Hello,

We supply table-top hand exercisers to a large home-care manufacturer, and they reopen our price every year. We now need a pneumatic rehabilitation glove for people with a paralysed hand. It closes and opens the fingers and thumb for them. Please start with the right hand, size L, at 50,000 a year.

It plugs into our existing pump unit, which gives +120 kPa or -80 kPa through one outlet and swaps every 3 s at the quickest. The outlet is a smooth socket, 7 mm bore and 10 mm deep, with a latch 1.2 mm thick at its mouth that closes to 6 mm. We want 1 m of hose.

From straight, each finger must curl by at least 150 degrees in all and the thumb by 120, then open flat again. Patients practise with a cup of up to 300 g, so keep the palm free and count 60 g on each fingertip. Some hands clench: what drives a digit must stand a 17 N pull toward the wrist. A carer must be able to leave out any digit by hand, and anything they turn must survive 0.4 N m.

The knuckles are 23 mm apart at the closest, fingertips are 17 to 19 mm wide and thumbs up to 22 mm. Carers pull fastenings snug with about 10 N. The whole glove with its hose must stay under 200 g. It is used an hour a day, six days a week, for twelve weeks. Hard parts must come off without tools, so that the cloth can be washed. We allow no natural rubber latex, and skin contact must pass ISO 10993-10.

We can pay 12 euros ex works, falling 3% a year. The maker moulds small plastic parts and has a sewing room. Its thin hollow parts can be no longer than 40 mm, and its flat-bed sewing machines can't take cloth that already carries hard parts.

Regards,
Purchasing

**Design reasoning**

## What the hand and the pump fix

The worst fingertip load is on the middle finger, held straight. 60 g acts about 117 mm from the first hinge: 0.59 N × 0.117 m = 0.07 N m. The glove's digit adds about 0.01 N m, and a finger of 30 g another 0.01. The first hinge therefore needs about 0.09 N m, and I ask that of every hinge, at full curl too.

An hour a day at 6 s a cycle is 600 cycles. Over 72 days that makes 43,200.

## Closing and opening with one air line

| Option | Closing | Opening | Result |
|---|---|---|---|
| Smooth soft tube with a stiff back | bends under pressure | flattens at -80 kPa and doesn't pull | rejected |
| Air cylinders at the wrist with cords | cords run through the palm | a second cord for each digit | rejected, the palm must stay free |
| Corrugated bellows on the back of each digit | pushes, lengthens and arches | pulls itself short | chosen |

Ring clips tie the bellows to the cloth every 15 mm. The cloth has to stretch far less than the bellows, so that it acts as the hinge; its stretch at 15 N is to be tested. The digits have no pins, bearings or wires.

The bellows is 17 mm over its crests and 9.5 mm at its roots, which gives an effective diameter of 12.75 mm and an area of 128 mm². It pushes 15.3 N at 120 kPa and pulls 10.2 N at 80 kPa. Its axis is 14.5 mm from the middle of the cloth, so a straight finger gets 0.22 N m to close and 0.15 N m to open.

Knuckle spacing limits the sleeves that hold the inlet ends. The 18.5 mm sleeves behind the middle and ring knuckles clear each other by about 1 mm; at 20 mm they would touch.

## Folds that leave torque at full curl

A fold group turns up to 30°. Its axis then lengthens by 14.5 × 0.524 = 7.6 mm. In an elastomer of 200 MPa with a 0.25 mm wall, the folds take 0.12 N m of the 0.22 and leave 0.10. With a 0.30 mm wall the spring grows 1.8 times and nothing is left.

The top of a crest opens by about 1.5 mm per flank. The flank's strain is 3 × 0.25 × 1.5 / 3.5² = 9% in every cycle, with more in the tight roots. That is too much for a rigid plastic or polyethylene. I choose a copolyester elastomer, TPC-ET of 55 Shore D. The order must name that grade, because a rigid copolyester wouldn't curl.

## A long tube from short mouldings

A one-piece bellows would be 90 mm or longer, and the maker stops at 40 mm. So each fold group is a blown cell of 15 mm, and the last one, with a closed knob, is 19 mm. Cells are butt-welded on flat end faces. Digit length is then a matter of count: 6 groups for thumb and little finger, 7 for index and ring, 8 for the middle.

This also serves the price. One cell, one end cell, one nipple, one clip, one cap and one sleeve do for all five digits. The cost is 34 welds a glove.

## Holding the bellows to washable cloth

At full curl, thrust lifts each clip with 2 × 15.3 × sin 15° = 7.9 N. The clip is open at one side, with an 8 mm throat for the 9.5 mm neck. Its mouth dips by 20°, so that lift seats the neck.

At the ends, necks of 7 mm sit in forks with 6.2 mm throats. The tip cap holds a knob, and the base sleeve holds the nipple's flange and bead. Two ribs in the cap tie its fork to its nose, so that a pull doesn't twist the fork off.

Rivets would hold the feet but not come off for washing. Instead, plates inside the glove push two hooks each through the cloth, and these snap over the floor or the side sills of a foot. They also go on after sewing, as the flat-bed machines require. The plates are rounded toward the skin. Inside the glove it meets cloth, thread and acetal.

The backing returns the thrust to the hand panel: 15.3 N over 26 mm is 0.59 N/mm at a finger's seams. Each backing is sewn from a root, a mid and a tip panel, with both seams between clips.

The hand panel is loop-faced, so straps and wrist flap close anywhere on it. The narrow palm straps pass between the fingers.

## Leaving one digit out

Valves built into the manifold would save tubes, but need close sealing fits and their own leak test. Five bought quarter-turn stopcocks cost no tooling. They hang on their tubes, staggered in length and height so that the handles clear each other. A shut valve traps the air, so the carer shuts it with the digit where it should stay.

Air runs from the plug through the hose to a comb manifold at the wrist, then through a tube, a valve and a second tube to each bellows. Tubes are 7 × 4 mm EPDM, which is free of latex, and bend at 12 mm radius or more.

## Materials and processes at 50,000 a year

| Pieces | Material | Process | What it asks of the shape |
|---|---|---|---|
| Bellows cells, end cells | copolyester elastomer | blow moulding | rounded folds, flat weld faces |
| Inlet nipples | the same, so that they weld | injection moulding | drafted flange and bead |
| Clips, caps, sleeves | ABS | injection moulding with slides | 0.5 to 2° of draft, cored feet |
| Stud and anchor plates | acetal | injection moulding | slim springing hooks |
| Manifold | polypropylene | injection moulding | bores that widen to their mouths |
| Hose plug | acetal | injection moulding | bore cored from both ends |
| Panels, bands, straps, binding, hook patches | fabric | steel-rule die cutting | flat outlines with punched slots |
| Fingertip pockets | fabric with a silicone print | printed flat, then heat-set over a pad | a 3 mm seam flange |
| Size label | PET | die cutting | a plain disc |
| Stopcocks, tubes, hose, O-ring | PP and HDPE, EPDM, NBR ring | bought | standard barbs and groove |

## Order of work and service

1. Print the pockets' gripping side, then cut and sew all the cloth.
2. Weld each bellows bare and test it for leaks.
3. Snap on clips, cap and sleeve from the side.
4. Lay the actuators on the digits and snap in the plates from inside.
5. Stick on the size label, then fit tubes and valves, manifold, hose, plug and O-ring.

For washing, unhook the plates, which still takes a tool at clips and sleeves, and lift the air parts off. One digit's bellows can be changed the same way after its tube is pulled off.

## Check against the brief

| Target | Verdict |
|---|---|
| Fingers 150°, thumb 120° | the fold groups allow little 180°, index and ring 210°, middle 240°, thumb 142°, but bone keeps the last group of each digit nearly straight. Met for relaxed index, middle and ring fingers; to be tested for the little finger, which has 5 × 30 + 7 = 157°, for the thumb and for a stiff hand. The thumb's groups 3 to 5 turn 30°, as the same cells do on the fingers: 2 × 12 + 3 × 30 + 7 = 121°, where 28° would give only 115°. That leaves 1° to spare on an assumed 7° for the last group, so the curl must be measured on thumbs, and on little fingers too |
| Opens flat | met for a relaxed hand: 0.15 N m on suction, against about 0.02 N m for the weight of finger and glove; a stiff hand is to be tested |
| 60 g on each fingertip | to be tested: 0.09 N m needed and 0.10 available at full curl, which leaves little for a stiff finger or stretch in the cloth |
| 3 s each way | to be tested with the pump; the bellows sweep about 33 mL |
| 17 N pull | to be tested, see below |
| 0.4 N m on a control | to be tested: 45 N on each valve lug, about 10 MPa in shear |
| 43,200 cycles | to be tested |
| Palm free | met: three cloth straps and the wrist flap cross it, and no moulding does |
| Any digit left out by hand | met: each has its own valve |
| 1 m of hose | not in the model yet, which draws about 0.2 m: the order for the bought hose must name a cut length of 1 m |
| Under 200 g | met by estimate: cloth 33, bellows 20, clips, caps and sleeves 50, plates 11, valves 10, manifold 2, tubes, hose and plug 44, together 170 g |
| Knuckles 23 mm apart | met, with about 1 mm between sleeves |
| Fingertips 17 to 19 mm, thumb 22 mm | pockets are 17 and 22 mm inside; the stretch to 19 mm is to be tested |
| Fastenings pulled at 10 N | to be tested: 1.1 MPa in the 6 mm waist of a palm strap |
| Pump socket | met: 6.8 mm nose, 9 mm long, in a bore of 7 mm, 10 mm deep; the latch groove is 1.5 mm wide for 1.2 mm, and 5.6 mm across where the latch closes to 6 mm |
| Hard parts off without tools | missed: the caps' hooks can be pressed in through the flanks, but those in clips and sleeves have 0.3 mm or less beside their barbs and need a tool. Clips and sleeves must be changed to let bare fingers press these hooks in; the strength left in their feet has to be worked out, and whether the hand panel folds far enough to reach between sleeves 1 mm apart has to be tried |
| No latex | met: tubes and hose are of EPDM, the foam is neoprene, and the O-ring is ordered in NBR |
| ISO 10993-10 | to be tested |
| 12 euros, falling 3% | not costed; shared moulds, die-cut cloth and bought valves serve it, but parts, welding and sewing time have to be priced before release |

The model doesn't have three changes yet: its hose is drawn about 0.2 m long instead of 1 m, its clips and sleeves still leave too little room to press the hooks in, and its backings are still in three panels.

The weak spots are these:

- **Hooks on a clenched hand.** A 17 N pull tips the sleeve about its toe. I estimate that its two hooks let go at 57 to 83 N before friction, and 4.5 mm from the toe they would take 17 × 15.5 / 4.5 = 59 N. So the anchor plate's hooks stand in its middle, 6 mm from either end, and their catches in sleeve and cap with them. Suction plus stretched folds could reach 10.2 + 7.6 = 17.8 N, so the test should go above 17 N. The hooks then take 17.8 × 15.5 / 6 = 46 N on the sleeve and 17.8 × 13.5 / 6 = 40 N on the cap. Thrust tips the sleeve the other way with 15.3 × 15.5 / 6 = 40 N.
- **Fold wall.** The parison is thickened where the folds stretch it most, or they would thin well below 0.25 mm. The wall has to be measured on the first cells. The folds are also the wearing part.
- **Grip.** The torque carries a 60 g share, but may not squeeze a heavy cup hard enough to hold it by friction alone. So the pockets have a non-slip silicone print on their gripping side, which costs a printing step. It is to be tested with 300 g and, since the fingertips close on the palm, for skin contact. The hand still lets go when the pump swaps to suction, and a dropped cup can bruise or scald, so the instructions ask for an unbreakable cup with nothing hot in it.
- **Labour.** The 34 welds and the ten seams between backing panels are the first places to look for the yearly saving. A one-piece backing would remove those seams. The digits could then no longer share mid and tip panels, so the cutting waste, and how pocket and band are sewn on, have to be worked out first.

design.py (build123d, millimetres) builds the pieces and their assembly, and ends with product, the parts list, where each made piece names the folder of its shop programs. Part 1 of 2:

FILE: design.py
"""Pneumatic hand rehabilitation glove, right hand.

Air runs from the plug through the hose to a comb manifold, and on through a hand valve into the bellows on each digit.
Clips tie each bellows to the cloth: pressure lengthens it and curls the digit, suction draws it straight.
The table-top pump unit is a controller in its own cabinet; the glove ends at its hose plug.
"""
import functools
import math

from build123d import *


PITCH = 15
AXIS_H = 13.5  # the bellows' axis above the cloth
CREST_D, ROOT_D = 17, 9.5
FOLDS, FOLD_PITCH = 4, 2.2
CREST_R, ROOT_R = 0.6, 0.2
FOLD_WALL, NECK_WALL = 0.25, 0.4  # from a programmed parison
# The folds flex further than polyethylene or a rigid plastic lasts. Cells and nipple are of one elastomer, which welds to itself; the drives are rated on its modulus.
CELL_GRADE, CELL_MPA = "TPE: copolyester elastomer TPC-ET, 55 Shore D", 200
CELL_RESIN = "copolyester"
PORT_D, CORNER_R = 6.8, 0.5  # each end turns in to a flat weld face, which the mould forms
NECK_D, KNOB_D, KNOB_L, KNOB_LEAN = 7, 11, 4, 18  # at each end of a bellows a neck lies in a fork, with a knob or a bead beyond it
NIPPLE_FLANGE, BEAD_L, CUP_D = 1, 1.5, 4.2

# ---- Clips, caps and sleeves. All three open to the same side, and snap on to the finished bellows
DRAFT = 1
WALL = 1.8
PLAY = 0.2  # between mouldings
CLIP_W, CLIP_L = 17, 7
MOUTH_DIP, MOUTH_FLARE, LIP_R = 20, 8, 0.6  # the mouth looks down, so that the bellows' lift seats it
CLIP_THROAT, FORK_THROAT, SEAT_PLAY = 8, 6.2, 0.05  # the soft neck gives as it passes the throat
RELIEF_D, RELIEF_L = 15, 0.55  # a dish in each face, for the end fold
CAP_AT, CAP_BACK, CAP_FRONT = 11.5, 6, 6  # its hooks beyond the last fold group; its length behind and before them
NOSE_RUN, NOSE_DROP, NOSE_R = 4.5, 8, 3
NOTCH_HIGH = 12
CAP_RIB_T, CAP_RIB_Y = 1.1, 3.5  # two ribs between the hooks tie the fork to the nose, so that the bellows' pull doesn't twist it off the sills
SLEEVE_D, SLEEVE_L = 18.5, 21
SLEEVE_NOSE, SLEEVE_FOOT, SLEEVE_FOOT_H, FOOT_LEAN = 7, 18, 11, 7  # its front face before its hooks; its foot
SLOT_L, SLOT_H = 14, 5.5
SLEEVE_AT = -PITCH / 2 - NIPPLE_FLANGE - SLEEVE_NOSE
NIPPLE_SEAT = NIPPLE_FLANGE + WALL + PLAY + BEAD_L  # from its weld face to its barb

# ---- Plates inside the glove. Two hooks of each pass through the cloth and snap over the floor of a foot
PLATE_W, PLATE_L, PLATE_T, PLATE_R = 16, 6, 1.3, 2.5
SQUEEZED = 1.5  # the cloth between plate and foot
FLOOR, FOOT_WALL = 2.5, 1.4
SNAP_T, SNAP_BARB, SNAP_HEAD, SNAP_PLAY = 1, 0.5, 1.3, 0.1  # the arm of 4 bends 0.4: a strain of 3.8%
STUD_HOOKS, ANCHOR_HOOKS = (3, 6.3), (5, 6.8)  # their length, and their outer faces from the middle
ANCHOR_T, ANCHOR_ROOT, ANCHOR_BARB = 2, 1.2, 0.6  # an anchor plate, its hooks' root and their barb: stiff, so that the thrust doesn't bow the hooks out of their catch

# ---- Air line. Barbs for rubber tube 7 x 4 and hose 7.5 x 4
TUBE_D, HOSE_D, TUBE_BORE, STUB_D = 7, 7.5, 4, 6
BARB_L, BARB_CONE, BARB_TIP, BARB_D, BARB_NECK, AIR_D = 5.5, 3.5, 4.1, 4.8, 4.4, 2.2
HOSE_BARB = 0.3  # the hose is tugged: its two barbs stand so much higher
VALVE_D, VALVE_LOW, VALVE_HIGH, VALVE_RING = 11, 5.5, 6, 0.4
STEM_D, STEM_PLAY = 7, 0.04
VALVE_PORT = 6  # the shoulder of each barb from the plug's axis
HANDLE_SPAN, HANDLE_LOW, HANDLE_T, WING_W, WING_ROOT = 29, 10, 3.2, 4.2, 5.4
HUB_D, HUB_BORE, COLLAR_D = 12.5, 7, 11
LUG_ANGLE, LUG_H, VALVE_TURN = 30, 2, 90  # the two stops of the quarter turn
BUTTON_D, BUTTON_T = 11.5, 1.3
COMB_D, COMB_PITCH, COMB_PORT = 7, 9.5, 5
COMB_BAND_D, COMB_BAND_L, COMB_STEP = 8, 1.5, 0.5  # a band at the thumb's end, and the thicker length from behind the middle to the hose
COMB_TOP, COMB_BOTTOM = 19, 25  # the gallery toward the thumb and toward the hose
PLUG_D, PLUG_L, PLUG_NOSE_D, PLUG_NOSE_L, PLUG_RIBS = 10, 12, 6.8, 9, 4
RING_CORD, GROOVE_D, GROOVE_W = 1.5, 4.6, 2.1  # O-ring 4.5 x 1.5, squeezed 20% in a socket of 7
LATCH_D, LATCH_W = 5.6, 1.5  # the groove for the socket's latch

# ---- Cloth: neoprene faced with jersey, or with loop pile on both sides of the black hand panel
CLOTH, THIN, TAPE, HOOK = 2, 1.5, 1, 2
FINGER_W, THUMB_W, FINGER_TIP, HOLE_W = 26, 31, 23, 2
POCKET_L, POCKET_SIDE, BAND_L, SLIT = 46, 6.5, 16, 5
SEAM, HEM_R = 3, 0.3  # the flange of a pocket or band, which the overlock takes in with the backing's edge
STITCH, THREAD_D = 1.5, 0.4
STRAP_W, STRAP_WAIST, PALM_STRAP_W, PALM_STRAP_WAIST = 28, 16, 14, 6
KEEPER_L, KEEPER_W, KEEPER_GAP = 12, 35, 3.5
WIDE_HOOK, NARROW_HOOK = (26, 17), (20, 9)
HOOK_BACK = 28  # the box-stitched patch from the strap's tip
BINDING_W = 7
LABEL_D, LABEL_T = 10, 0.2

# ---- The hand: x along the middle finger, y toward the thumb, z out of the back of the hand
WORN = Pos(0, 0, 80) * Rot(65, 0, 0)
# digit: clips; its first hinge on the cloth; spread, droop and roll; curl of each fold group
CURL = 30
DIGITS = {
    "thumb": (5, (-48.5, 48, -20.3), (29.5, 26, -55), (12, 12, CURL, CURL, CURL, 28)),
    "index": (6, (-13.5, 23.5, 0), (12.5, 0, 0), (CURL,) * 7),
    "middle": (7, (0.5, -1, 0), (-1, 0, 0), (CURL,) * 8),
    "ring": (6, (-8.5, -22, 0), (-6, 0, 0), (CURL,) * 7),
    "little": (5, (-26, -41, 0), (-11.5, 0, 0), (CURL,) * 6),
}
HINGE_H = 3.5  # the cloth is the true hinge; each fold group is turned about a line between the cloth and its folds
STRETCH = -2  # each fold group bends back until its folds close
# The valves and the manifold hang on their tubes, which bend at a radius of 12 mm or more, and would kink at 9.
# Neighbours are staggered in length and height, so that any of them can be shut with the others in any position.
# valve: its centre; heading, droop and roll; how far the handle is turned from open, clockwise
VALVES = {
    "thumb": ((-87, 34, 7.5), (52, 24, -70), VALVE_TURN),
    "index": ((-55, 12, 15), (19, -2, -3), 0),
    "middle": ((-52, -5.5, 11.3), (26, -14, 4), 0),
    "ring": ((-57.5, -21.5, 15), (2, -4, 5), 0),
    "little": ((-63.3, -35, 10), (-9, -12, 82), 0),
}
COMB = ((-95.7, -20.5, 10), (8, -3, 13))
# the other sides of the hand panel: a point, and the way that it faces
THENAR = ((-124, 21, -18), (-0.58, 0.69, -0.43))
PALM = ((-115, 0, -46), (-0.13, 0, -1))
SHOULDER = ((-29, -56, -2), (-0.23, -0.55, 0.8))
EDGE = ((-100, -50, -30), (-0.18, -1, -0.2))
CUFF = ((-108, 0, 0), (0.91, 0.4, -0.14))
PANEL_RADII = (11, 11, 11, 8, 8, 12)
HOSE_WAY = ((-92, -26, 19.5), (-98, -40.5, 7), (-116.5, -59, 4.5), (-127, -94, 4.5), (-114.5, -124, 4.5))
PLUG_AT, PLUG_HEADING = (-74, -135), 0


def placed(point, angles):
    """A place on the hand: turned by heading, droop and roll."""
    return Pos(*point) * Rot(0, 0, angles[0]) * Rot(0, angles[1], 0) * Rot(angles[2], 0, 0)


def digit(name):
    return placed(*DIGITS[name][1:3])


def clips(name):
    return DIGITS[name][0]


def valve(name):
    return placed(*VALVES[name][:2])


def point(place, *xyz):
    return (place * Pos(*xyz)).position


def way(place, *xyz):
    return point(place, *xyz) - place.position


def facing(spot, normal):
    return Plane(origin=spot, z_dir=normal)


# ================================================================ cloth helpers
def pattern(corners):
    """The face within corners (x, y) or (x, y, radius)."""
    spots, edges, ends = [Vector(c[0], c[1]) for c in corners], [], []
    for k, corner in enumerate(corners):
        here, radius = spots[k], corner[2] if len(corner) > 2 else 0
        back, on = (spots[k - 1] - here).normalized(), (spots[(k + 1) % len(spots)] - here).normalized()
        reach = radius / math.tan(math.radians(back.get_angle(on)) / 2)
        ends.append((here + back * reach, here + on * reach, -back))
    for k, (start, end, heading) in enumerate(ends):
        edges.append(Edge.make_line(ends[k - 1][1], start))
        if (end - start).length > 1e-6:
            edges.append(Edge.make_tangent_arc(start, heading, end))
    face = Face(Wire(edges))
    return face if face.normal_at().Z > 0 else -face


class Drape:
    """Cloth whose outer face lies on a row of planes, and rolls from each to the next. A hollow roll has a negative radius."""

    def __init__(self, planes, radii, thickness):
        self.thickness, self.sides, self.rolls = thickness, [planes[0].location], []
        for a, b, radius in zip(planes, planes[1:], radii):
            sign = math.copysign(1, radius)
            along = a.z_dir.cross(b.z_dir).normalized() * sign
            ahead, angle = along.cross(a.z_dir), a.z_dir.get_angle(b.z_dir) * sign
            centre = a.origin - a.z_dir * radius
            centre -= ahead * (((centre - b.origin).dot(b.z_dir) + radius) / ahead.dot(b.z_dir))
            back = self.sides[-1].inverse()
            start = Plane(point(back, *(centre + a.z_dir * radius)), way(back, *ahead), (0, 0, 1))
            self.rolls.append((start, angle, radius, (radius - thickness / 2) * math.radians(angle)))
            self.sides.append(self.rolled(len(self.rolls) - 1, 1))

    def rolled(self, k, share):
        """Where the flat lies at that share of roll k."""
        start, angle, radius, arc = self.rolls[k]
        return self.sides[k] * start.location * Pos(0, 0, -radius) * Rot(0, angle * share, 0) * Pos(-arc * share, 0, radius) * start.location.inverse()

    def flat(self, side, spot, radius=0):
        """A corner of the pattern, from its place over that side."""
        p = point(self.sides[side].inverse(), *spot)
        return round(p.X, 2), round(p.Y, 2), radius

    def crossing(self, k, plane, radius=0):
        """A corner of the pattern: where the middle of roll k meets the plane."""
        start, _, _, arc = self.rolls[k]
        place = self.rolled(k, 0.5) * start.location
        spot, along = point(place, arc / 2, 0, 0), way(place, 0, 1, 0)
        p = point(start.location, arc / 2, (plane.origin - spot).dot(plane.z_dir) / along.dot(plane.z_dir), 0)
        return round(p.X, 2), round(p.Y, 2), radius

    def span(self, k, share, face):
        """How far the pattern reaches along roll k, at that share of it."""
        start, _, _, arc = self.rolls[k]
        line = Edge.make_line((arc * share, -500, 0), (arc * share, 500, 0)).moved(start.location)
        ends = [start.to_local_coords(Vector(v)).Y for v in face.intersect(line).vertices()]
        return min(ends), max(ends)

    def solid(self, face):
        """The pattern, draped."""
        parts, rest, t = [], face, self.thickness
        for k, (start, angle, _, arc) in enumerate(self.rolls):
            gate = Plane(start.origin, z_dir=start.x_dir)
            parts += [self.sides[k] * Solid.extrude(f, (0, 0, -t)) for f in split(rest, gate, Keep.BOTTOM, mode=Mode.PRIVATE).faces()]
            steps, sections = 6 + int(abs(angle) / 20), []
            for i in range(steps + 1):
                x, (low, high) = arc * i / steps, self.span(k, i / steps, rest)
                sections.append(self.rolled(k, i / steps) * start.location * Wire.make_polygon([(x, low, 0), (x, high, 0), (x, high, -t), (x, low, -t)]))
            parts.append(Solid.make_loft(sections))
            rest = split(rest, gate.offset(arc), Keep.TOP, mode=Mode.PRIVATE).face()
        parts.append(self.sides[-1] * Solid.extrude(rest, (0, 0, -t)))
        faces = [(f, f.center()) for part in parts for f in part.faces()]
        return Solid(Shell([f for f, here in faces if sum((here - there).length < 1e-3 for _, there in faces) == 1]))


def cloth_piece(corners, holes, drape):
    """Cut to its corners, punched with slots from one point to another, and draped."""
    with BuildPart() as piece:
        with BuildSketch(mode=Mode.PRIVATE) as blank:
            add(pattern(corners))
            for start, end in holes:
                SlotCenterPoint((Vector(start) + Vector(end)) / 2, end, HOLE_W, mode=Mode.SUBTRACT)
        add(drape.solid(blank.face()))
    return piece.part


def hook_holes(x, hooks):
    """The slots for a plate's two hooks."""
    reach, y = (hooks[0] - SNAP_T) / 2, hooks[1] - SNAP_T / 2
    return [((x - reach, side * y), (x + reach, side * y)) for side in (-1, 1)]


def lying(thickness):
    return Drape([Plane.XY], [], thickness)


def strap_planes(path, normals):
    """A plane along each leg of the path, facing as nearly as it can the way given."""
    legs = [(Vector(b) - Vector(a)).normalized() for a, b in zip(path, path[1:])]
    return [Plane(a, leg, Vector(n) - leg * leg.dot(Vector(n))) for a, leg, n in zip(path, legs, normals)]


def strap_corners(drape, path, edges):
    """The pattern round a path; edges: left, right and corner radius at each of its points."""
    line = [Vector(drape.flat(0, path[0])[:2])]
    for k, spot in enumerate(path[1:-1]):
        line.append((Vector(drape.flat(k, spot)[:2]) + Vector(drape.flat(k + 1, spot)[:2])) / 2)
    line.append(Vector(drape.flat(len(path) - 2, path[-1])[:2]))
    legs = [(b - a).normalized() for a, b in zip(line, line[1:])]
    left, right = [], []
    for spot, a, b, (to_left, to_right, radius) in zip(line, legs[:1] + legs, legs + legs[-1:], edges):
        across = Vector(0, 0, 1).cross(a + b) / (1 + a.dot(b))
        for side, reach in ((left, to_left), (right, -to_right)):
            p = spot + across * reach
            side.append((round(p.X, 2), round(p.Y, 2), radius))
    return right + left[::-1]


# ================================================================ cloth patterns: corners, holes, drape
def under(name):
    """The side of the hand panel on which that digit's sleeve stands."""
    return Plane(digit(name)).offset(-CLOTH)


PALM_SIDE = facing(*PALM)
FLAP_SIDE = PALM_SIDE.offset(HOOK + CLOTH)
HAND_SIDES = [PALM_SIDE, facing(*THENAR), under("thumb"), under("middle"), facing(*SHOULDER), facing(*EDGE), FLAP_SIDE]
FLAP = len(HAND_SIDES) - 1
FLAP_HOOK_AT = (-92, -3)


def on_plane(plane, x, y):
    n, p = plane.z_dir, plane.origin
    return Vector(x, y, p.Z - (n.X * (x - p.X) + n.Y * (y - p.Y)) / n.Z)


def cuff_line(drape, inward, radius):
    """Corners round the wrist, so far in from the cuff's edge."""
    return [drape.crossing(k, facing(*CUFF).offset(inward), radius) for k in range(len(drape.rolls))]


def on_cuff(side, y, inward):
    """The point of a palm side at y, so far in from the cuff's edge."""
    cuff = facing(*CUFF).offset(inward)
    a, b = on_plane(side, 0, y), on_plane(side, 1, y)
    return a + (b - a) * ((cuff.origin - a).dot(cuff.z_dir) / (b - a).dot(cuff.z_dir))


@functools.cache
def hand_panel():
    """Back of the hand and wrist band in one; the band's round flap closes over the palm's heel."""
    drape = Drape(HAND_SIDES, PANEL_RADII, CLOTH)
    at = lambda name, x, y, r=0: drape.flat(2 if name == "thumb" else 3, point(digit(name), x, y, 0), r)
    across = lambda k, x, r: drape.crossing(k, Plane.YZ.offset(x), r)
    corners = [
        drape.flat(0, on_cuff(PALM_SIDE, -20, 0), 3), *cuff_line(drape, 0, 20),
        drape.flat(FLAP, on_cuff(FLAP_SIDE, 2, 0), 14), drape.flat(FLAP, on_plane(FLAP_SIDE, -70, 18), 18),
        across(5, -64, 20), across(4, -46, 6), at("little", -1, -10, 3), at("little", -1, 10.5, 1), at("ring", -2, -9.5, 2), at("middle", -10, -12, 1), at("middle", -2, -9, 2), at("middle", -2, 8, 3),
        at("index", -1, -6, 3), at("index", -2, 12, 6), at("thumb", -1, -8, 6), at("thumb", -1, 12, 6), across(1, -94, 20),
        drape.flat(0, on_plane(PALM_SIDE, -70, -20), 12),
    ]
    holes = [[at(name, *end)[:2] for end in slot] for name in DIGITS for slot in hook_holes(SLEEVE_AT, ANCHOR_HOOKS)]
    return corners, holes, drape


@functools.cache
def cuff_binding():
    """The tape lies on the outside of the cuff's edge only"""
    drape = Drape([side.offset(TAPE) for side in HAND_SIDES], [r + TAPE for r in PANEL_RADII], TAPE)
    edge = lambda inward: [drape.flat(0, on_cuff(PALM_SIDE, -17, inward), 1), *cuff_line(drape, inward, 20), drape.flat(FLAP, on_cuff(FLAP_SIDE, -12, inward), 1)]
    return edge(0) + edge(BINDING_W)[::-1], [], drape


# Their two seams lie between clips. They are blind-stitched from inside across the whole width, on the bare cloth, and carry 0.6 N a mm.
HALF, LAP = FINGER_W / 2, -8  # the backing laps the hand panel as far back as this
MID_CLIP = {"thumb": 4, "index": 4, "middle": 5, "ring": 4, "little": 4}  # the clip on the mid panel
ROOT_EDGES = {  # right and left edge of each digit's first panel, from the hand outward
    "thumb": ([(LAP, -9.5, 1), (12, -9.5, 10), (26, -THUMB_W / 2, 10)], [(LAP, 12, 4), (6, 18, 20), (24, THUMB_W / 2, 20)]),
    "index": ([(LAP, -10.5, 1), (22, -14, 20), (40, -HALF, 20)], [(LAP, 9.5, 0.5), (-15, 9.5, 1), (-15, 28, 2), (-9, 31, 2), (2, 15, 5), (13, 17.5, 10), (26, HALF, 20)]),
    "middle": ([(LAP, -10, 1), (56, -HALF, 20)], [(LAP, 14.5, 1), (8, 16, 10), (24, HALF, 20)]),
    "ring": ([(LAP, -9.5, 1), (18, -9.5, 20), (43, -HALF, 20)], [(LAP, 9.5, 1), (43, HALF, 20)]),
    "little": ([(LAP, -10.5, 2), (12, -HALF, 20)], [(LAP, 9.5, 1), (12, 9.5, 20), (28, HALF, 10)]),
}


def width(name):
    return THUMB_W if name == "thumb" else FINGER_W


def clip_x(k):
    return (k - 0.5) * PITCH


def seams(name):
    """The clips that a digit's two seams follow."""
    return MID_CLIP[name] - 1, MID_CLIP[name]


def seam_x(name, which):
    return seams(name)[which] * PITCH


def tip_x(name):
    return clips(name) * PITCH + FINGER_TIP


def stud_holes(count):
    return [slot for k in range(1, count + 1) for slot in hook_holes(clip_x(k), STUD_HOOKS)]


def root_panel(name):
    half, end, (right, left) = width(name) / 2, seam_x(name, 0), ROOT_EDGES[name]
    return [*right, (end, -half), (end, half), *left[::-1]], stud_holes(seams(name)[0]), lying(CLOTH)


def mid_panel(width):
    """From seam to seam, under one clip; it carries the band."""
    half = width / 2
    return [(0, -half), (PITCH, -half), (PITCH, half), (0, half)], stud_holes(1), lying(CLOTH)


def tip_panel(name):
    """To the fingertip; it carries the pocket."""
    count = clips(name) - MID_CLIP[name]
    half, last = width(name) / 2, count * PITCH
    corners = [(0, -half), (last + FINGER_TIP, -half, half - 0.1), (last + FINGER_TIP, half, half - 0.1), (0, half)]
    return corners, stud_holes(count) + hook_holes(last + CAP_AT, ANCHOR_HOOKS), lying(CLOTH)


def finger_band(width):
    """The loop behind the pocket's slit, with a seam flange at each side."""
    half = width / 2 - SEAM
    low = -POCKET_SIDE - half
    flange, side = Plane((0, 0, -THIN), (1, 0, 0), (0, 0, -1)), lambda s: Plane((0, s * half, 0), (1, 0, 0), (0, s, 0))
    drape = Drape([flange, side(-1), Plane((0, 0, low), (1, 0, 0), (0, 0, -1)), side(1), flange], [-THIN, half - 1, half - 1, -THIN], THIN)
    edge = lambda k, s, x: drape.flat(k, (x, s * width / 2, 0), 0.5)
    return [edge(0, -1, 0), edge(0, -1, BAND_L), drape.flat(2, (BAND_L - SLIT, 0, low), 30), edge(4, 1, BAND_L), edge(4, 1, 0)], [], drape


def on_flap(x, y, thickness):
    return on_plane(FLAP_SIDE.offset(HOOK + thickness), x, y)


THUMB_STRAP = [(-74, 8, CLOTH), (-29, 51.5, CLOTH), (-18, 62, -8.5), (-6, 42, -34), on_flap(-56, 16, CLOTH - HOOK), on_flap(-100, 3, CLOTH - HOOK)]


@functools.cache
def thumb_strap():
    """Its root is sewn to the flap; it comes round the web of the thumb, and hooks on to the back."""
    drape = Drape(strap_planes(THUMB_STRAP, [(0, 0, 1), (0.4, 0.4, 0.8), (0.7, 0.7, -0.2), (0.3, 0.3, -0.9), PALM_SIDE.z_dir]), (5, 4, 8, 15), CLOTH)
    w = STRAP_W / 2
    edges = [(w, w, w - 0.5), (w, w - 2.5, 0), (STRAP_WAIST - w + 2, w - 2.5, 5), (STRAP_WAIST / 2, STRAP_WAIST / 2, 10), (w, w, 20), (w, w, 3)]
    return strap_corners(drape, THUMB_STRAP, edges), [], drape


KEEPER_PLACE = strap_planes(THUMB_STRAP[1:3], [(0.4, 0.4, 0.8)])[0].location * Pos(2.2, 0, -CLOTH)


def keeper_roof(side):
    return Plane((0, side * KEEPER_W / 2, KEEPER_GAP + THIN + 1), (1, 0, 0), (0, -side * 0.12, 1))


def strap_keeper():
    """A flat loop round the strap; its ends meet on top in a seam."""
    roof, w = keeper_roof, KEEPER_W / 2
    side = lambda s: Plane((0, s * w, 0), (1, 0, 0), (0, s, 0))
    drape = Drape([roof(-1), side(-1), Plane((0, 0, -THIN), (1, 0, 0), (0, 0, -1)), side(1), roof(1)], [3.2] * 4, THIN)
    seam = on_plane(roof(1), 0, 0).Z
    return [drape.flat(0, (0, -0.2, seam)), drape.flat(0, (KEEPER_L, -0.2, seam)), drape.flat(4, (KEEPER_L, 0.2, seam)), drape.flat(4, (0, 0.2, seam))], [], drape


PALM_STRAPS = {  # from the knuckles, round the web between two fingers, and back across the palm
    "long": [(-20, 12, -2 * CLOTH), (2, 12.5, -2 * CLOTH), (31, 15, -19), (18, 12, -35), on_flap(-62, -8, THIN), on_flap(-98, -18, THIN)],
    "short": [(-34, -32.5, -2 * CLOTH), (-14, -31.5, -2 * CLOTH), (19, -37, -19), (6, -32.5, -35), on_flap(-58, -28, THIN), on_flap(-97, -32, THIN)],
}


@functools.cache
def palm_strap(which):
    path, w, waist = PALM_STRAPS[which], PALM_STRAP_W / 2, PALM_STRAP_WAIST / 2
    drape = Drape(strap_planes(path, [(0, 0, 1), (0.5, 0, 0.9), (0.8, 0, -0.6), (0.2, 0, -1), PALM_SIDE.z_dir]), (10, 7, 12, 20), THIN)
    return strap_corners(drape, path, [(waist, waist, 1), *[(waist, waist, 15)] * 3, (w, w, 15), (w, w, w - 0.3)]), [], drape


def hook_patch(size):
    x, y = size[0] / 2, size[1] / 2
    return [(-x, -y, 2), (x, -y, 2), (x, y, 2), (-x, y, 2)], [], lying(HOOK)


def hook_place(tip, toward, normal, back, thickness):
    """Under a strap's end, so far from its tip."""
    return strap_planes([tip, toward], [normal])[0].location * Pos(back, 0, -thickness)


# ================================================================ cloth pieces
def make_hand_panel():
    return cloth_piece(*hand_panel())


def make_cuff_binding():
    return cloth_piece(*cuff_binding())


def make_thumb_panel():
    return cloth_piece(*root_panel("thumb"))


def make_index_panel():
    return cloth_piece(*root_panel("index"))


def make_middle_panel():
    return cloth_piece(*root_panel("middle"))


def make_ring_panel():
    return cloth_piece(*root_panel("ring"))


def make_little_panel():
    return cloth_piece(*root_panel("little"))


def make_mid_panel():
    return cloth_piece(*mid_panel(FINGER_W))


def make_wide_mid_panel():
    return cloth_piece(*mid_panel(THUMB_W))


def make_tip_panel():
    return cloth_piece(*tip_panel("index"))


def make_short_tip_panel():
    return cloth_piece(*tip_panel("little"))


def make_wide_tip_panel():
    return cloth_piece(*tip_panel("thumb"))


def make_finger_band():
    return cloth_piece(*finger_band(FINGER_W))


def make_thumb_band():
    return cloth_piece(*finger_band(THUMB_W))


def make_thumb_strap():
    return cloth_piece(*thumb_strap())


def make_strap_keeper():
    return cloth_piece(*strap_keeper())


def make_long_palm_strap():
    return cloth_piece(*palm_strap("long"))


def make_short_palm_strap():
    return cloth_piece(*palm_strap("short"))


def make_wide_hook_patch():
    return cloth_piece(*hook_patch(WIDE_HOOK))


def make_narrow_hook_patch():
    return cloth_piece(*hook_patch(NARROW_HOOK))


def fingertip(width, inset=0, beyond=0):
    """The end of a finger under its backing, and the seam round it; beyond: how far it stands out of the pocket's two mouths."""
    radius, centre = width / 2 - SEAM - inset, POCKET_L - width / 2
    with BuildPart() as tip:
        with BuildSketch(Plane.XY.offset(inset - THIN)):
            with Locations((centre, 0)):
                Circle(width / 2 - inset)
                Rectangle(centre + beyond, width - 2 * inset, align=(Align.MAX, Align.CENTER))
        extrude(amount=THIN - inset + beyond)
        if not inset:
            fillet(tip.edges().group_by(Axis.Z)[0].filter_by(lambda e: e.center().X > 1), THIN - HEM_R)
        with BuildSketch(Plane.XY.offset(-POCKET_SIDE)) as plan:
            with Locations((centre, 0)):
                Circle(radius)
                Rectangle(centre + beyond, 2 * radius, align=(Align.MAX, Align.CENTER))
        side = extrude(amount=POCKET_SIDE + inset - THIN)
        fillet(tip.edges().filter_by(lambda e: e.center().X > 1 and side.faces().sort_by(Axis.Z)[-1].is_inside(e @ 0.5)), HEM_R + inset)
        revolve(split(plan.sketch, Plane.XZ, Keep.BOTTOM, mode=Mode.PRIVATE), Axis((0, 0, -POCKET_SIDE), (-1, 0, 0)), 180)
    return tip.part


def pocket(width):
    """Its gripping side has a non-slip silicone print, which stays undrawn."""
    outside, inside = fingertip(width), fingertip(width, THIN, 1)
    with BuildPart() as piece:
        add(outside)
        add(inside, mode=Mode.SUBTRACT)
    return piece.part


def make_finger_pocket():
    return pocket(FINGER_W)


def make_thumb_pocket():
    return pocket(THUMB_W)


def make_size_label():
    with BuildPart() as label:
        with BuildSketch():
            Circle(LABEL_D / 2)
        extrude(amount=LABEL_T)
    return label.part


# ================================================================ the actuator
def barb(shoulder, more=0):
    """Half of a barb's outline, (x, r), from its shoulder outward."""
    crest = shoulder + BARB_L - BARB_CONE
    return [(shoulder, (BARB_NECK + more) / 2), (crest - 0.3, (BARB_NECK + more) / 2), (crest, BARB_D / 2 + more), (shoulder + BARB_L, BARB_TIP / 2)]


FOLD_DEPTH = (CREST_D - ROOT_D) / 2
FOLD_SPAN = Vector(FOLD_PITCH / 2, FOLD_DEPTH - CREST_R - ROOT_R)  # from the centre of a root's round to that of a crest's
FLANK_LEAN = math.atan2(FOLD_SPAN.X, FOLD_SPAN.Y) - math.asin((CREST_R + ROOT_R) / FOLD_SPAN.length)


def fold_group(wall, neck):
    """The corners (x, r, radius) of the folds, so far within their wall, between necks of that radius."""
    crest = (CREST_D / 2 - CREST_R + (CREST_R - wall) / math.sin(FLANK_LEAN), CREST_R - wall)
    root = (ROOT_D / 2 + ROOT_R - (ROOT_R + wall) / math.sin(FLANK_LEAN), ROOT_R + wall)
    end = (FOLDS - 1) * FOLD_PITCH / 2 + (crest[0] - neck) * math.tan(FLANK_LEAN)
    folds = [((k + 1 - FOLDS) * FOLD_PITCH / 2, *(root if k % 2 else crest)) for k in range(2 * FOLDS - 1)]
    return [(-end, neck, root[1]), *folds, (end, neck, root[1])]


def cell_line(closed, inside=False):
    """Half of a cell's outline, or of its hollow: neck, folds and neck; a closed one goes on through the cap's fork into a knob."""
    wall = NECK_WALL if inside else 0
    root, neck, knob, corner, hollow = ROOT_D / 2 - wall, NECK_D / 2 - wall, KNOB_D / 2 - wall, CORNER_R - wall, ROOT_R + wall
    back, front = CAP_AT - CAP_BACK - PLAY - wall, CAP_AT - CAP_BACK + WALL + PLAY + wall
    end, lean = front + KNOB_L - 2 * wall, math.tan(math.radians(KNOB_LEAN))
    shut = [(back - (root - neck) * lean, root, corner), (back, neck, hollow), (front, neck, hollow), (front + (knob - neck) * lean, knob, corner), (end, knob, KNOB_L / 2 - wall), (end, 0)]
    return [(wall - PITCH / 2, root, corner), *fold_group(FOLD_WALL if inside else 0, root), *(shut if closed else [(PITCH / 2 - wall, root, corner)])]


def cell_section(closed):
    lip = lambda side: [(side * (PITCH / 2 - FOLD_WALL), PORT_D / 2), (side * PITCH / 2, PORT_D / 2)]
    return pattern(lip(-1)[::-1] + cell_line(closed, inside=True) + ([] if closed else lip(1)) + cell_line(closed)[::-1])


def bellows_cell(closed):
    with BuildPart() as cell:
        with BuildSketch():
            add(cell_section(closed))
        revolve(axis=Axis.X)
    return cell.part


def make_bellows_cell():
    """Hot-plate welded face to face, in split jaws that grip its bare necks; no fit depends on its blown inside"""
    return bellows_cell(False)


def make_end_cell():
    """The last fold group; its end is blown shut as a knob"""
    return bellows_cell(True)


def nipple_bore():
    """Through the barb, and opening into a cup."""
    tip, floor = -NIPPLE_SEAT - BARB_L, BEAD_L - NIPPLE_SEAT
    with BuildPart() as bore:
        with BuildSketch():
            Polygon((tip, 0), (0, 0), (0, CUP_D / 2), (floor, CUP_D / 2 - 0.1), (floor - 0.5, AIR_D / 2 + 0.1), (tip, AIR_D / 2), align=None)
        revolve(axis=Axis.X)
    return bore.part


def make_inlet_nipple():
    """Butt-welded to the first cell. Its flange takes the push against the sleeve's fork, and its bead the pull"""
    neck = [(x, NECK_D / 2) for x in (-NIPPLE_FLANGE, BEAD_L - NIPPLE_SEAT)]
    lean, bore = 0.1, nipple_bore()  # the draft of flange and bead
    bead = [(x, KNOB_D / 2) for x in (BEAD_L - NIPPLE_SEAT - lean, lean - NIPPLE_SEAT)]
    with BuildPart() as nipple:
        with BuildSketch():
            Polygon((-NIPPLE_SEAT - BARB_L, 0), (0, 0), (0, ROOT_D / 2), (lean / 2 - NIPPLE_FLANGE, ROOT_D / 2), *neck, *bead, *[(-x, r) for x, r in barb(NIPPLE_SEAT)], align=None)
        revolve(axis=Axis.X)
        add(bore, mode=Mode.SUBTRACT)
    return nipple.part


def arch(radius):
    """A section that is round on top, and whose flanks spread a little toward the cloth."""
    foot = radius + AXIS_H * math.tan(math.radians(DRAFT))
    with BuildSketch(Plane.YZ, mode=Mode.PRIVATE) as section:
        with BuildLine():
            Polyline((-radius, AXIS_H), (-foot, 0), (foot, 0), (radius, AXIS_H))
            ThreePointArc((radius, AXIS_H), (0, AXIS_H + radius), (-radius, AXIS_H))
        make_face()
    return section.sketch


def keyhole(neck, gap, dip=0):
    """A seat round the bellows' axis, and a throat that flares out of it toward -y."""
    seat, throat, reach = neck / 2 + SEAT_PLAY, gap / 2, CLIP_W * 0.7
    start = math.sqrt(seat ** 2 - throat ** 2)
    mouth = throat + (reach - start) * math.tan(math.radians(MOUTH_FLARE))
    with BuildSketch(mode=Mode.PRIVATE) as section:
        with Locations(Pos(0, AXIS_H) * Rot(0, 0, dip)):
            Circle(seat)
            Polygon((0, throat), (-start - 0.3, throat), (-reach, mouth), (-reach, -mouth), (-start - 0.3, -throat), (0, -throat), align=None)
    return section.sketch


def hook_slots(hooks, base=0):
    """Through a foot's floor, with room for the hooks to spring in; each opens out below as a lead-in."""
    length, outer = hooks
    width = SNAP_T + SNAP_BARB + 2 * SNAP_PLAY
    with BuildPart() as slots:
        with BuildSketch(Plane.XY.offset(base + FLOOR + SNAP_PLAY)):
            with Locations(*[(0, side * (outer + SNAP_PLAY - width / 2)) for side in (-1, 1)]):
                Rectangle(length + PLAY, width)
        extrude(amount=-FLOOR - 2 * SNAP_PLAY, taper=-2 * DRAFT)
    return slots.part


def clip_dish(side):
    with BuildPart() as dish:
        with Locations(Plane((side * (CLIP_L - RELIEF_L) / 2, 0, AXIS_H), z_dir=(side, 0, 0))):
            Cone(ROOT_D / 2, RELIEF_D / 2, RELIEF_L)
    return dish.part


def make_ring_clip():
    """A hook on a flat foot. It ties one neck of the bellows to the cloth."""
    mouth, cuts = keyhole(ROOT_D, CLIP_THROAT, MOUTH_DIP), [clip_dish(-1), clip_dish(1), hook_slots(STUD_HOOKS)]
    side, low, roof = CLIP_W / 2 - FOOT_WALL, FLOOR + SNAP_HEAD + 0.4, AXIS_H - ROOT_D / 2 - WALL
    with BuildPart() as clip:
        with BuildSketch(Plane.YZ) as section:
            with Locations((0, AXIS_H)):
                Circle(CLIP_W / 2)
            Rectangle(CLIP_W, AXIS_H, align=(Align.CENTER, Align.MIN))
            add(mouth, mode=Mode.SUBTRACT)
            fillet(section.vertices().filter_by(lambda v: v.X < -side and v.Y > FLOOR), LIP_R)
        extrude(amount=CLIP_L / 2, both=True, taper=DRAFT)
        with BuildSketch(Plane.YZ):  # the foot is cored out above its floor
            Polygon((-side, FLOOR), (side, FLOOR), (side, roof + 2), (side / 2, roof), (-WALL, roof), (-side, low), align=None)
        extrude(amount=CLIP_L / 2, both=True, taper=-DRAFT, mode=Mode.SUBTRACT)
        add(cuts, mode=Mode.SUBTRACT)
    return clip.part


NOSE = Plane((CAP_FRONT - NOSE_RUN, 0, AXIS_H + CLIP_W / 2), z_dir=(NOSE_DROP, 0, NOSE_RUN))


def cap_form(inset=0):
    """The cap's outside, or its hollow so far within."""
    lean = math.tan(math.radians(DRAFT))
    with BuildPart() as form:
        extrude(arch(CLIP_W / 2 - inset), 2 * CAP_FRONT, both=True)
        split(bisect_by=Plane((inset - CAP_BACK, 0, AXIS_H), z_dir=(-1, 0, lean)), keep=Keep.BOTTOM)
        split(bisect_by=Plane((CAP_FRONT - inset, 0, AXIS_H), z_dir=(1, 0, lean)), keep=Keep.BOTTOM)
        fillet(form.faces().sort_by(Axis.X)[-1].edges().filter_by(lambda e: e.center().Z > 1 and e.geom_type == GeomType.LINE), NOSE_R - inset)
        split(bisect_by=NOSE.offset(-inset), keep=Keep.BOTTOM)
    return form.part


def fork(rear, length):
    """The keyhole through an end wall, from that x onward."""
    section = keyhole(NECK_D, FORK_THROAT)
    with BuildPart() as cut:
        with BuildSketch(Plane.YZ.offset(rear)):
            add(section)
        extrude(amount=length, taper=-DRAFT)
    return cut.part


def knob_window(rear, length, start):
    """Lets the knob or the bead in through the flank, from y = -start outward."""
    with BuildPart() as window:
        with BuildSketch(Plane.XZ.offset(start)):
            with Locations((rear, AXIS_H)):
                Rectangle(length + 2 * PLAY, KNOB_D + 2 * PLAY, align=(Align.MIN, Align.CENTER))
        extrude(amount=2 * SLEEVE_D, taper=-DRAFT / 2)
    return window.part


def cap_notch(side):
    """A hook catches on its sill."""
    front = ANCHOR_HOOKS[0] / 2 + PLAY
    with BuildPart() as notch:
        with BuildSketch(Plane.XZ.offset(side * (CLIP_W / 2 - WALL - PLAY))):
            with Locations((front, FLOOR)):
                Rectangle(front + CAP_BACK + 1, NOTCH_HIGH - FLOOR, align=(Align.MAX, Align.MIN))
        extrude(amount=side * CLIP_W * 1.5, taper=-DRAFT)
    return notch.part


def cap_window(behind=0):
    """The knob's way across the whole cap, and so far behind it; it lies a little low, to spare the roof's lip."""
    return Pos(0, 0, -PLAY / 2) * knob_window(WALL - CAP_BACK + 0.1 - behind, KNOB_L + behind, -CLIP_W / 2)


def knob_pocket():
    """In through the open flank and over both ribs, to the inside of the closed flank."""
    window = cap_window()
    with BuildPart() as room:
        extrude(arch(CLIP_W / 2 - WALL), CAP_FRONT, both=True)
        Box(2 * CAP_FRONT, 2 * CLIP_W, 2 * AXIS_H, align=(Align.CENTER, Align.MAX, Align.MIN))
        add(window, mode=Mode.INTERSECT)
    return room.part


def cap_hollow():
    """Cored from the sole: under the knob's pocket and before it, between the ribs and beside them."""
    form, window = cap_form(WALL), cap_window(WALL)
    with BuildPart() as hollow:
        add(form)
        split(bisect_by=Plane.XY.offset(AXIS_H + ROOT_D / 2), keep=Keep.BOTTOM)
        add(window, mode=Mode.SUBTRACT)
        with BuildSketch():
            with Locations((0, -CAP_RIB_Y), (0, CAP_RIB_Y)):
                Rectangle(2 * CAP_FRONT, CAP_RIB_T)
        extrude(amount=AXIS_H + CLIP_W / 2, taper=-DRAFT / 2, mode=Mode.SUBTRACT)
    return hollow.part


def cap_openings():
    """The notch in the closed flank; the notch and the knob's pocket in the open one; the fork."""
    return cap_notch(-1), cap_notch(1) + knob_pocket(), fork(WALL - CAP_BACK + 0.2, -2 * WALL)


def make_tip_cap():
    """Snaps over the bellows' neck from the side, so that its fork holds the knob up and down. Its hooks stand midway along its foot."""
    form, cuts = cap_form(), [cap_hollow(), *cap_openings()]
    with BuildPart() as cap:
        add(form)
        add(cuts, mode=Mode.SUBTRACT)
    return cap.part


def sleeve_slot(side):
    """A window in the sleeve's flank; the bellows' barb comes in through one of them."""
    with BuildPart() as slot:
        with BuildSketch(Plane.XZ.offset(side * SLEEVE_D / 4)):
            with Locations((SLEEVE_NOSE - SLEEVE_L / 2, AXIS_H)):
                RectangleRounded(SLOT_L, SLOT_H, 0.8)
        extrude(amount=side * SLEEVE_D, taper=-DRAFT)
    return slot.part


def sleeve_room(beyond=0):
    with BuildPart() as room:
        with BuildSketch(Plane.YZ.offset(SLEEVE_NOSE - WALL)):
            with Locations((0, AXIS_H)):
                Circle(SLEEVE_D / 2 - WALL)
        extrude(amount=SLEEVE_L - WALL + beyond, dir=(-1, 0, 0), taper=-DRAFT / 2)
    return room.part


def sleeve_openings():
    """The window in the closed flank; that in the open one; the fork; the slots for the hooks."""
    bead = knob_window(SLEEVE_NOSE - WALL - BEAD_L - 2 * PLAY, BEAD_L, ROOT_D / 4)
    return sleeve_slot(-1), sleeve_slot(1) + bead, fork(SLEEVE_NOSE - WALL - 0.2, 2 * WALL), hook_slots(ANCHOR_HOOKS, -CLOTH)


def make_base_sleeve():
    """Takes the bellows' thrust behind the knuckle, and guards its inlet. Its hooks stand midway along its foot."""
    cuts = [sleeve_room(), *sleeve_openings()]
    side, floor, roof = SLEEVE_FOOT / 2 - FOOT_WALL, FLOOR - CLOTH, AXIS_H - SLEEVE_D / 2
    with BuildPart() as sleeve:
        with BuildSketch(Plane.YZ) as barrel:
            with Locations((0, AXIS_H)):
                Circle(SLEEVE_D / 2)
        extrude(amount=SLEEVE_NOSE, taper=DRAFT / 2)
        extrude(barrel.sketch, SLEEVE_L - SLEEVE_NOSE, dir=(-1, 0, 0), taper=DRAFT / 2)
        with BuildSketch(Plane.YZ) as foot:
            with Locations((0, -CLOTH)):
                Trapezoid(SLEEVE_FOOT, SLEEVE_FOOT_H, 90 - FOOT_LEAN, align=(Align.CENTER, Align.MIN))
        extrude(amount=CAP_BACK, taper=DRAFT)
        extrude(foot.sketch, CAP_FRONT, dir=(-1, 0, 0), taper=DRAFT)
        with BuildSketch(Plane.YZ):  # the foot is cored out above its floor
            Polygon((-side, floor), (side, floor), (side - 0.8, roof + 2), (side / 3, roof), (-side / 3, roof), (0.8 - side, roof + 2), align=None)
        extrude(amount=CAP_FRONT, both=True, taper=-DRAFT, mode=Mode.SUBTRACT)
        add(cuts, mode=Mode.SUBTRACT)
    return sleeve.part


def plate(behind, before, hooks, thickness=PLATE_T, root=SNAP_T, ledge=SNAP_BARB):
    """Rounded and smooth toward the skin, and partly sunk in the cloth that it squeezes. It unhooks, so that the glove can be washed"""
    length, outer = hooks
    catch, inner = SQUEEZED + FLOOR, outer - SNAP_T
    hook = [(outer - root, 0), (outer, 0), (outer, catch), (outer + ledge, catch), (outer + ledge, catch + 0.2), (outer - SNAP_PLAY, catch + SNAP_HEAD), (inner + 0.15, catch + SNAP_HEAD)]
    with BuildPart() as piece:
        with BuildSketch():
            with Locations(((before - behind) / 2, 0)):
                RectangleRounded(behind + before, PLATE_W, PLATE_R)
        extrude(amount=-thickness)
        fillet(piece.edges().group_by(Axis.Z)[0], thickness - 0.3)
        with BuildSketch(Plane.YZ):
            Polygon(*hook, align=None)
            mirror(about=Plane.YZ)
        extrude(amount=length / 2, both=True)
    return piece.part


def make_stud_plate():
    """Under each clip."""
    return plate(PLATE_L / 2, PLATE_L / 2, STUD_HOOKS)


def make_anchor_plate():
    """Under each cap, and turned about under each sleeve: it backs the whole foot that the thrust prises at."""
    return plate(CAP_BACK, CAP_FRONT, ANCHOR_HOOKS, ANCHOR_T, ANCHOR_ROOT, ANCHOR_BARB)


# ================================================================ valves and manifold
def port(shoulder, d):
    """A stub along x with its barb."""
    with BuildPart() as stub:
        with BuildSketch():
            Polygon((0, 0), (shoulder + BARB_L, 0), *barb(shoulder)[::-1], (shoulder, d / 2), (0, d / 2), align=None)
        revolve(axis=Axis.X)
    return stub.part


def air_bore(start, length, d=AIR_D):
    """A passage that widens a little from the plane to its mouth, so that its core pin draws."""
    with BuildPart() as bore:
        with BuildSketch(start):
            Circle(d / 2)
        extrude(amount=length, taper=-DRAFT / 2)
    return bore.part


def sector(radius, start, angle):
    """A wedge about the origin that reaches past the radius."""
    return [(0, 0), *[(2 * radius * math.cos(a), 2 * radius * math.sin(a)) for a in (math.radians(start + angle * k / 2) for k in range(3))]]


def make_valve_body():
    """The fixed part of a bought stopcock; its seals stay undrawn."""
    stub = port(VALVE_PORT, STUB_D)
    with BuildPart() as body:
        with BuildSketch(Plane.XY.offset(-VALVE_LOW)):
            Circle(VALVE_D / 2)
        extrude(amount=VALVE_LOW + VALVE_HIGH)
        with Locations(*[(0, 0, side * (STUB_D / 2 + 1.5 * VALVE_RING)) for side in (-1, 1)]):
            Cylinder(VALVE_D / 2 + VALVE_RING / 2, VALVE_RING)
        with PolarLocations(0, 2):
            add(stub)
        Hole((STEM_D + STEM_PLAY) / 2)
        Cylinder(AIR_D / 2, 2 * (VALVE_PORT + BARB_L), rotation=(0, 90, 0), mode=Mode.SUBTRACT)
        with BuildSketch(Plane.XY.offset(VALVE_HIGH)):  # the notches in which the plug's lugs make their quarter turn
            with PolarLocations(0, 2):
                Polygon(*sector(VALVE_D, -VALVE_TURN - LUG_ANGLE / 2, VALVE_TURN + LUG_ANGLE), align=None)
        extrude(amount=-LUG_H, mode=Mode.SUBTRACT)
    return body.part


def make_valve_plug():
    """The stopcock's moving part. Its cross hole lies along the wings."""
    neck, foot = VALVE_HIGH + PLAY, -VALVE_LOW - PLAY
    with BuildPart() as plug:
        with BuildSketch(Plane.XY.offset(HANDLE_LOW)) as handle:
            reach = (HANDLE_SPAN / 2, WING_W / 2)
            Polygon((-reach[0], -reach[1]), (0, -WING_ROOT / 2), (reach[0], -reach[1]), reach, (0, WING_ROOT / 2), (-reach[0], reach[1]), align=None)
            Circle(HUB_D / 2)
            fillet(handle.vertices().filter_by(lambda v: abs(v.X) > HUB_D), 1.5)
            fillet(handle.vertices().filter_by(lambda v: HUB_D / 4 < abs(v.X) < HUB_D / 2), 3)
        extrude(amount=HANDLE_T)
        fillet(plug.edges().group_by(Axis.Z)[-1], 0.7)
        with BuildSketch(Plane.XY.offset(HANDLE_LOW)):
            Circle(COLLAR_D / 2)
        extrude(amount=neck - HANDLE_LOW)
        with BuildSketch(Plane.XY.offset(neck)):  # two lugs
            with PolarLocations(0, 2):
                Polygon(*sector(VALVE_D, -LUG_ANGLE / 2, LUG_ANGLE), align=None)
            Circle(COLLAR_D / 2 - 0.1, mode=Mode.INTERSECT)
        extrude(amount=-LUG_H)
        with BuildSketch(Plane.XY.offset(neck)):
            Circle(STEM_D / 2)
        extrude(amount=foot - neck)
        with BuildSketch(Plane.XY.offset(foot)):
            Circle(BUTTON_D / 2)
        extrude(amount=-BUTTON_T)
        with BuildSketch(Plane.XY.offset(HANDLE_LOW + HANDLE_T)):
            Circle(HUB_BORE / 2)
        extrude(amount=neck + 1 - HANDLE_LOW - HANDLE_T, mode=Mode.SUBTRACT)
        Cylinder(AIR_D / 2, VALVE_D, rotation=(0, 90, 0), mode=Mode.SUBTRACT)
    return plug.part


COMB_WAYS = {name: (1.5 - k) * COMB_PITCH for k, name in enumerate(("index", "middle", "ring", "little"))}


def gallery_bores():
    """From each end to the middle."""
    return [air_bore(Plane.XZ.rotated((0, 0, turn)), reach + BARB_L, AIR_D - 0.2) for turn, reach in ((180, COMB_TOP), (0, COMB_BOTTOM))]


def branch_bores():
    return [air_bore(Plane.YZ.shift_origin((0, y, 0)), COMB_PORT + BARB_L, AIR_D - 0.3) for y in COMB_WAYS.values()]

def make_manifold():
    """A gallery along y: the hose at one end, the thumb at the other, the fingers on its side."""
    branch, top, bottom = port(COMB_PORT, STUB_D - 1), barb(COMB_TOP), barb(COMB_BOTTOM, HOSE_BARB)
    bores, band = [*gallery_bores(), *branch_bores()], COMB_TOP - COMB_BAND_L
    gallery = [(COMB_TOP, COMB_BAND_D), (band, COMB_BAND_D), (band, COMB_D), (-COMB_STEP, COMB_D), (-COMB_STEP, COMB_BAND_D), (-COMB_BOTTOM, COMB_BAND_D)]
    with BuildPart() as comb:
        with BuildSketch():
            Polygon((0, top[-1][0]), *[(-r, y) for y, r in top[::-1]], *[(-d / 2, y) for y, d in gallery], *[(-r, -y) for y, r in bottom], (0, -bottom[-1][0]), align=None)
        revolve(axis=Axis.Y)
        with Locations(*[(0, y) for y in COMB_WAYS.values()]):
            add(branch)
        add(bores, mode=Mode.SUBTRACT)
    return comb.part


GROOVE_AT = PLUG_L + PLUG_NOSE_L - 3.5


def plug_bores():
    """From the grip to the nose, and to the barb."""
    middle = Plane.YZ.offset(PLUG_L / 2)
    return [air_bore(middle, PLUG_L / 2 + PLUG_NOSE_L), air_bore(-middle, PLUG_L / 2 + BARB_L)]


def make_hose_plug():
    """Pushed into the pump unit's socket. A ribbed grip, and a nose with a groove for the latch and one for the O-ring."""
    step, nose, end, floor = PLUG_L / (2 * PLUG_RIBS - 1), PLUG_NOSE_D / 2, PLUG_L + PLUG_NOSE_L, GROOVE_D / 2
    ribs = [(step * (k + j), PLUG_D / 2 - k % 2) for k in range(2 * PLUG_RIBS - 1) for j in (0, 1)]
    groove = [(GROOVE_AT + s * GROOVE_W / 2, r) for s, r in ((-1, nose), (-1, floor), (1, floor), (1, nose))]
    bores = plug_bores()
    with BuildPart() as plug:
        with BuildSketch():
            Polygon((-BARB_L, 0), (end, 0), (end, nose - 0.6), (end - 1, nose), *groove[::-1], (PLUG_L + LATCH_W, nose), (PLUG_L + LATCH_W, LATCH_D / 2), (PLUG_L, LATCH_D / 2),
                    *ribs[::-1], *[(-x, r) for x, r in barb(0, HOSE_BARB)], align=None)
        revolve(axis=Axis.X)
        add(bores, mode=Mode.SUBTRACT)
    return plug.part


# ================================================================ bought: O-ring, tubes and hose
def make_o_ring():
    with BuildPart() as ring:
        Torus((GROOVE_D + RING_CORD) / 2, RING_CORD / 2)
    return ring.part


def tube(start, end, d=TUBE_D, through=()):
    """From one barb's shoulder to another's; each place has its x pointing out of the barb."""
    a, b = point(start, BARB_L, 0, 0), point(end, BARB_L, 0, 0)
    with BuildPart() as hose:
        with BuildLine() as path:
            Line(start.position, a)
            Spline(a, *through, b, tangents=(way(start, 1, 0, 0), way(end, -1, 0, 0)), tangent_scalars=(1, 1))
            Line(b, end.position)
        with BuildSketch(Plane(start.position, z_dir=way(start, 1, 0, 0))):
            Circle(d / 2)
            Circle(TUBE_BORE / 2, mode=Mode.SUBTRACT)
        sweep(path=path.wire())
    return hose.part


BACKWARD = Rot(0, 0, 180)
COMB_PLACE = placed(*COMB)
PLUG_PLACE = Pos(*PLUG_AT, PLUG_D / 2) * Rot(0, 0, PLUG_HEADING)


def comb_port(name):
    return COMB_PLACE * (Pos(COMB_PORT, COMB_WAYS[name], 0) if name in COMB_WAYS else Pos(0, COMB_TOP, 0) * Rot(0, 0, 90))


def make_feed_tube(name):
    return tube(comb_port(name), valve(name) * BACKWARD * Pos(VALVE_PORT, 0, 0))


def make_finger_tube(name):
    return tube(valve(name) * Pos(VALVE_PORT, 0, 0), digit(name) * Pos(-PITCH / 2 - NIPPLE_SEAT, 0, AXIS_H) * BACKWARD)


def make_hose():
    return tube(WORN * COMB_PLACE * Pos(0, -COMB_BOTTOM, 0) * Rot(0, 0, -90), PLUG_PLACE * BACKWARD, HOSE_D, HOSE_WAY)


def on_digit(name, x, z=0):
    return WORN * digit(name) * Pos(x, 0, z)


def foot_x(name, k):
    """The hooks of the sleeve, of clip k or of the cap."""
    return SLEEVE_AT if k == 0 else clip_x(k) if k <= clips(name) else clips(name) * PITCH + CAP_AT


def band_x(name):
    return tip_x(name) - POCKET_L - BAND_L


LABEL_PLACE = Pos(SLEEVE_AT + (CAP_BACK - CAP_FRONT) / 2, SLEEVE_FOOT / 2, -CLOTH) * Rot(FOOT_LEAN - 90, 0, 0) * Pos(0, -LABEL_D / 2 - PLAY, 0)  # on the flank of the index sleeve's foot


def overlock(name):
    """The zigzag of thread round a digit's edge, and over its lap on the hand panel: each point, and the way on from it."""
    half, (right, left) = width(name) / 2, ROOT_EDGES[name]
    edge = pattern([*right, (tip_x(name), -half, half - 0.1), (tip_x(name), half, half - 0.1), *left[::-1]]).outer_wire()
    count = 2 * round(edge.length / STITCH / 2)
    spots = [(edge @ (k / count), edge % (k / count), k % 2) for k in range(count)]
    return [(p + Vector(-on.Y, on.X) * (THREAD_D + STITCH * inner), on) for p, on, inner in spots]


def cuff_stitch():
    """The line of thread along the binding's inner edge: each point, and the way on from it."""
    corners, _, drape = cuff_binding()
    line = [Vector(c[:2]) for c in cuff_line(drape, BINDING_W - STITCH, 0)]
    spots = []
    for k, spot in enumerate(line):
        start, _, _, arc = drape.rolls[k]
        for share, neighbour in ((0, line[max(k - 1, 0)]), (0.5, spot), (1, line[min(k + 1, len(line) - 1)])):
            on = (spot - neighbour if share == 0 else neighbour - spot).normalized() if neighbour != spot else start.x_dir
            place = drape.rolled(k, share)
            spots.append((point(place, *(spot + on * (arc * (share - 0.5) / on.dot(start.x_dir)))), way(place, *on)))
    return spots


FINGERS, LONG_FINGERS = list(DIGITS)[1:], list(DIGITS)[1:-1]

if __name__ == "__main__":
    cell, end_cell, nipple, clip, cap, sleeve = make_bellows_cell(), make_end_cell(), make_inlet_nipple(), make_ring_clip(), make_tip_cap(), make_base_sleeve()
    stud, anchor, mid, end_panel, stall, band = make_stud_plate(), make_anchor_plate(), make_mid_panel(), make_tip_panel(), make_finger_pocket(), make_finger_band()
    body, plug, wide_hook, narrow_hook = make_valve_body(), make_valve_plug(), make_wide_hook_patch(), make_narrow_hook_patch()
    each_clip = [(name, k) for name in DIGITS for k in range(1, clips(name) + 1)]
    anchor_places = {(name, 0): on_digit(name, SLEEVE_AT, -CLOTH - SQUEEZED) * BACKWARD for name in DIGITS}
    anchor_places |= {(name, clips(name) + 1): on_digit(name, foot_x(name, clips(name) + 1), -SQUEEZED) for name in DIGITS}
    assembly = Compound(children=[
        WORN * make_hand_panel(),  # Hand panel-1
        WORN * make_cuff_binding(),  # Cuff binding-1
        on_digit("thumb", 0) * make_thumb_panel(),  # Thumb panel-1
        on_digit("index", 0) * make_index_panel(),  # Index panel-1
        on_digit("middle", 0) * make_middle_panel(),  # Middle panel-1
        on_digit("ring", 0) * make_ring_panel(),  # Ring panel-1
        on_digit("little", 0) * make_little_panel(),  # Little panel-1
        on_digit("thumb", seam_x("thumb", 0)) * make_wide_mid_panel(),  # Wide mid panel-1
        *[on_digit(name, seam_x(name, 0)) * mid for name in FINGERS],  # Mid panel
        on_digit("thumb", seam_x("thumb", 1)) * make_wide_tip_panel(),  # Wide tip panel-1
        *[on_digit(name, seam_x(name, 1)) * end_panel for name in LONG_FINGERS],  # Tip panel
        on_digit("little", seam_x("little", 1)) * make_short_tip_panel(),  # Short tip panel-1
        on_digit("thumb", tip_x("thumb") - POCKET_L, -CLOTH) * make_thumb_pocket(),  # Thumb pocket-1
        *[on_digit(name, tip_x(name) - POCKET_L, -CLOTH) * stall for name in FINGERS],  # Finger pocket
        on_digit("thumb", band_x("thumb"), -CLOTH) * make_thumb_band(),  # Thumb band-1
        *[on_digit(name, band_x(name), -CLOTH) * band for name in FINGERS],  # Finger band
        WORN * make_thumb_strap(),  # Thumb strap-1
        WORN * KEEPER_PLACE * make_strap_keeper(),  # Strap keeper-1
        WORN * make_long_palm_strap(),  # Long palm strap-1
        WORN * make_short_palm_strap(),  # Short palm strap-1
        WORN * hook_place(*THUMB_STRAP[:2], (0, 0, 1), HOOK_BACK, CLOTH) * wide_hook,  # Wide hook patch-1
        WORN * Plane(on_plane(PALM_SIDE.offset(HOOK), *FLAP_HOOK_AT), z_dir=PALM_SIDE.z_dir).location * wide_hook,  # Wide hook patch-2
        *[WORN * hook_place(*path[:-3:-1], PALM_SIDE.z_dir, PALM_STRAP_W, THIN) * narrow_hook for path in PALM_STRAPS.values()],  # Narrow hook patch
        on_digit("index", 0) * LABEL_PLACE * make_size_label(),  # Size label-1
        *[on_digit(name, SLEEVE_AT) * sleeve for name in DIGITS],  # Base sleeve
        *[on_digit(name, -PITCH / 2, AXIS_H) * nipple for name in DIGITS],  # Inlet nipple
        *[on_digit(name, (k - 1) * PITCH, AXIS_H) * cell for name, k in each_clip],  # Bellows cell
        *[on_digit(name, clips(name) * PITCH, AXIS_H) * end_cell for name in DIGITS],  # End cell
        *[on_digit(name, clip_x(k)) * clip for name, k in each_clip],  # Ring clip
        *[on_digit(name, foot_x(name, clips(name) + 1)) * cap for name in DIGITS],  # Tip cap
        *[on_digit(name, clip_x(k), -SQUEEZED) * stud for name, k in each_clip],  # Stud plate
        *[place * anchor for place in anchor_places.values()],  # Anchor plate
        *[WORN * valve(name) * body for name in DIGITS],  # Valve body
        *[WORN * valve(name) * Rot(0, 0, -VALVES[name][2]) * plug for name in DIGITS],  # Valve plug
        WORN * COMB_PLACE * make_manifold(),  # Manifold-1
        WORN * make_feed_tube("thumb"),  # Thumb feed tube-1
        WORN * make_feed_tube("index"),  # Index feed tube-1
        WORN * make_feed_tube("middle"),  # Middle feed tube-1
        WORN * make_feed_tube("ring"),  # Ring feed tube-1
        WORN * make_feed_tube("little"),  # Little feed tube-1
        WORN * make_finger_tube("thumb"),  # Thumb tube-1
        WORN * make_finger_tube("index"),  # Index tube-1
        WORN * make_finger_tube("middle"),  # Middle tube-1
        WORN * make_finger_tube("ring"),  # Ring tube-1
        WORN * make_finger_tube("little"),  # Little tube-1
        make_hose(),  # Hose-1
        PLUG_PLACE * make_hose_plug(),  # Hose plug-1
        PLUG_PLACE * Pos(GROOVE_AT, 0, 0) * Rot(0, 90, 0) * make_o_ring(),  # O-ring-1
    ])

    def made(material, finish, *names, **more):
        return {name: {"folder": name.lower().replace(" ", "_"), "material": material, "finish": finish, **more} for name in names}

    ORANGE, BLACK = "#f28212 fabric", "#0d0d0d fabric"
    STOPCOCK = "two-way plastic stopcock, quarter turn, barbs for 4 mm tube, 3 bar and vacuum"
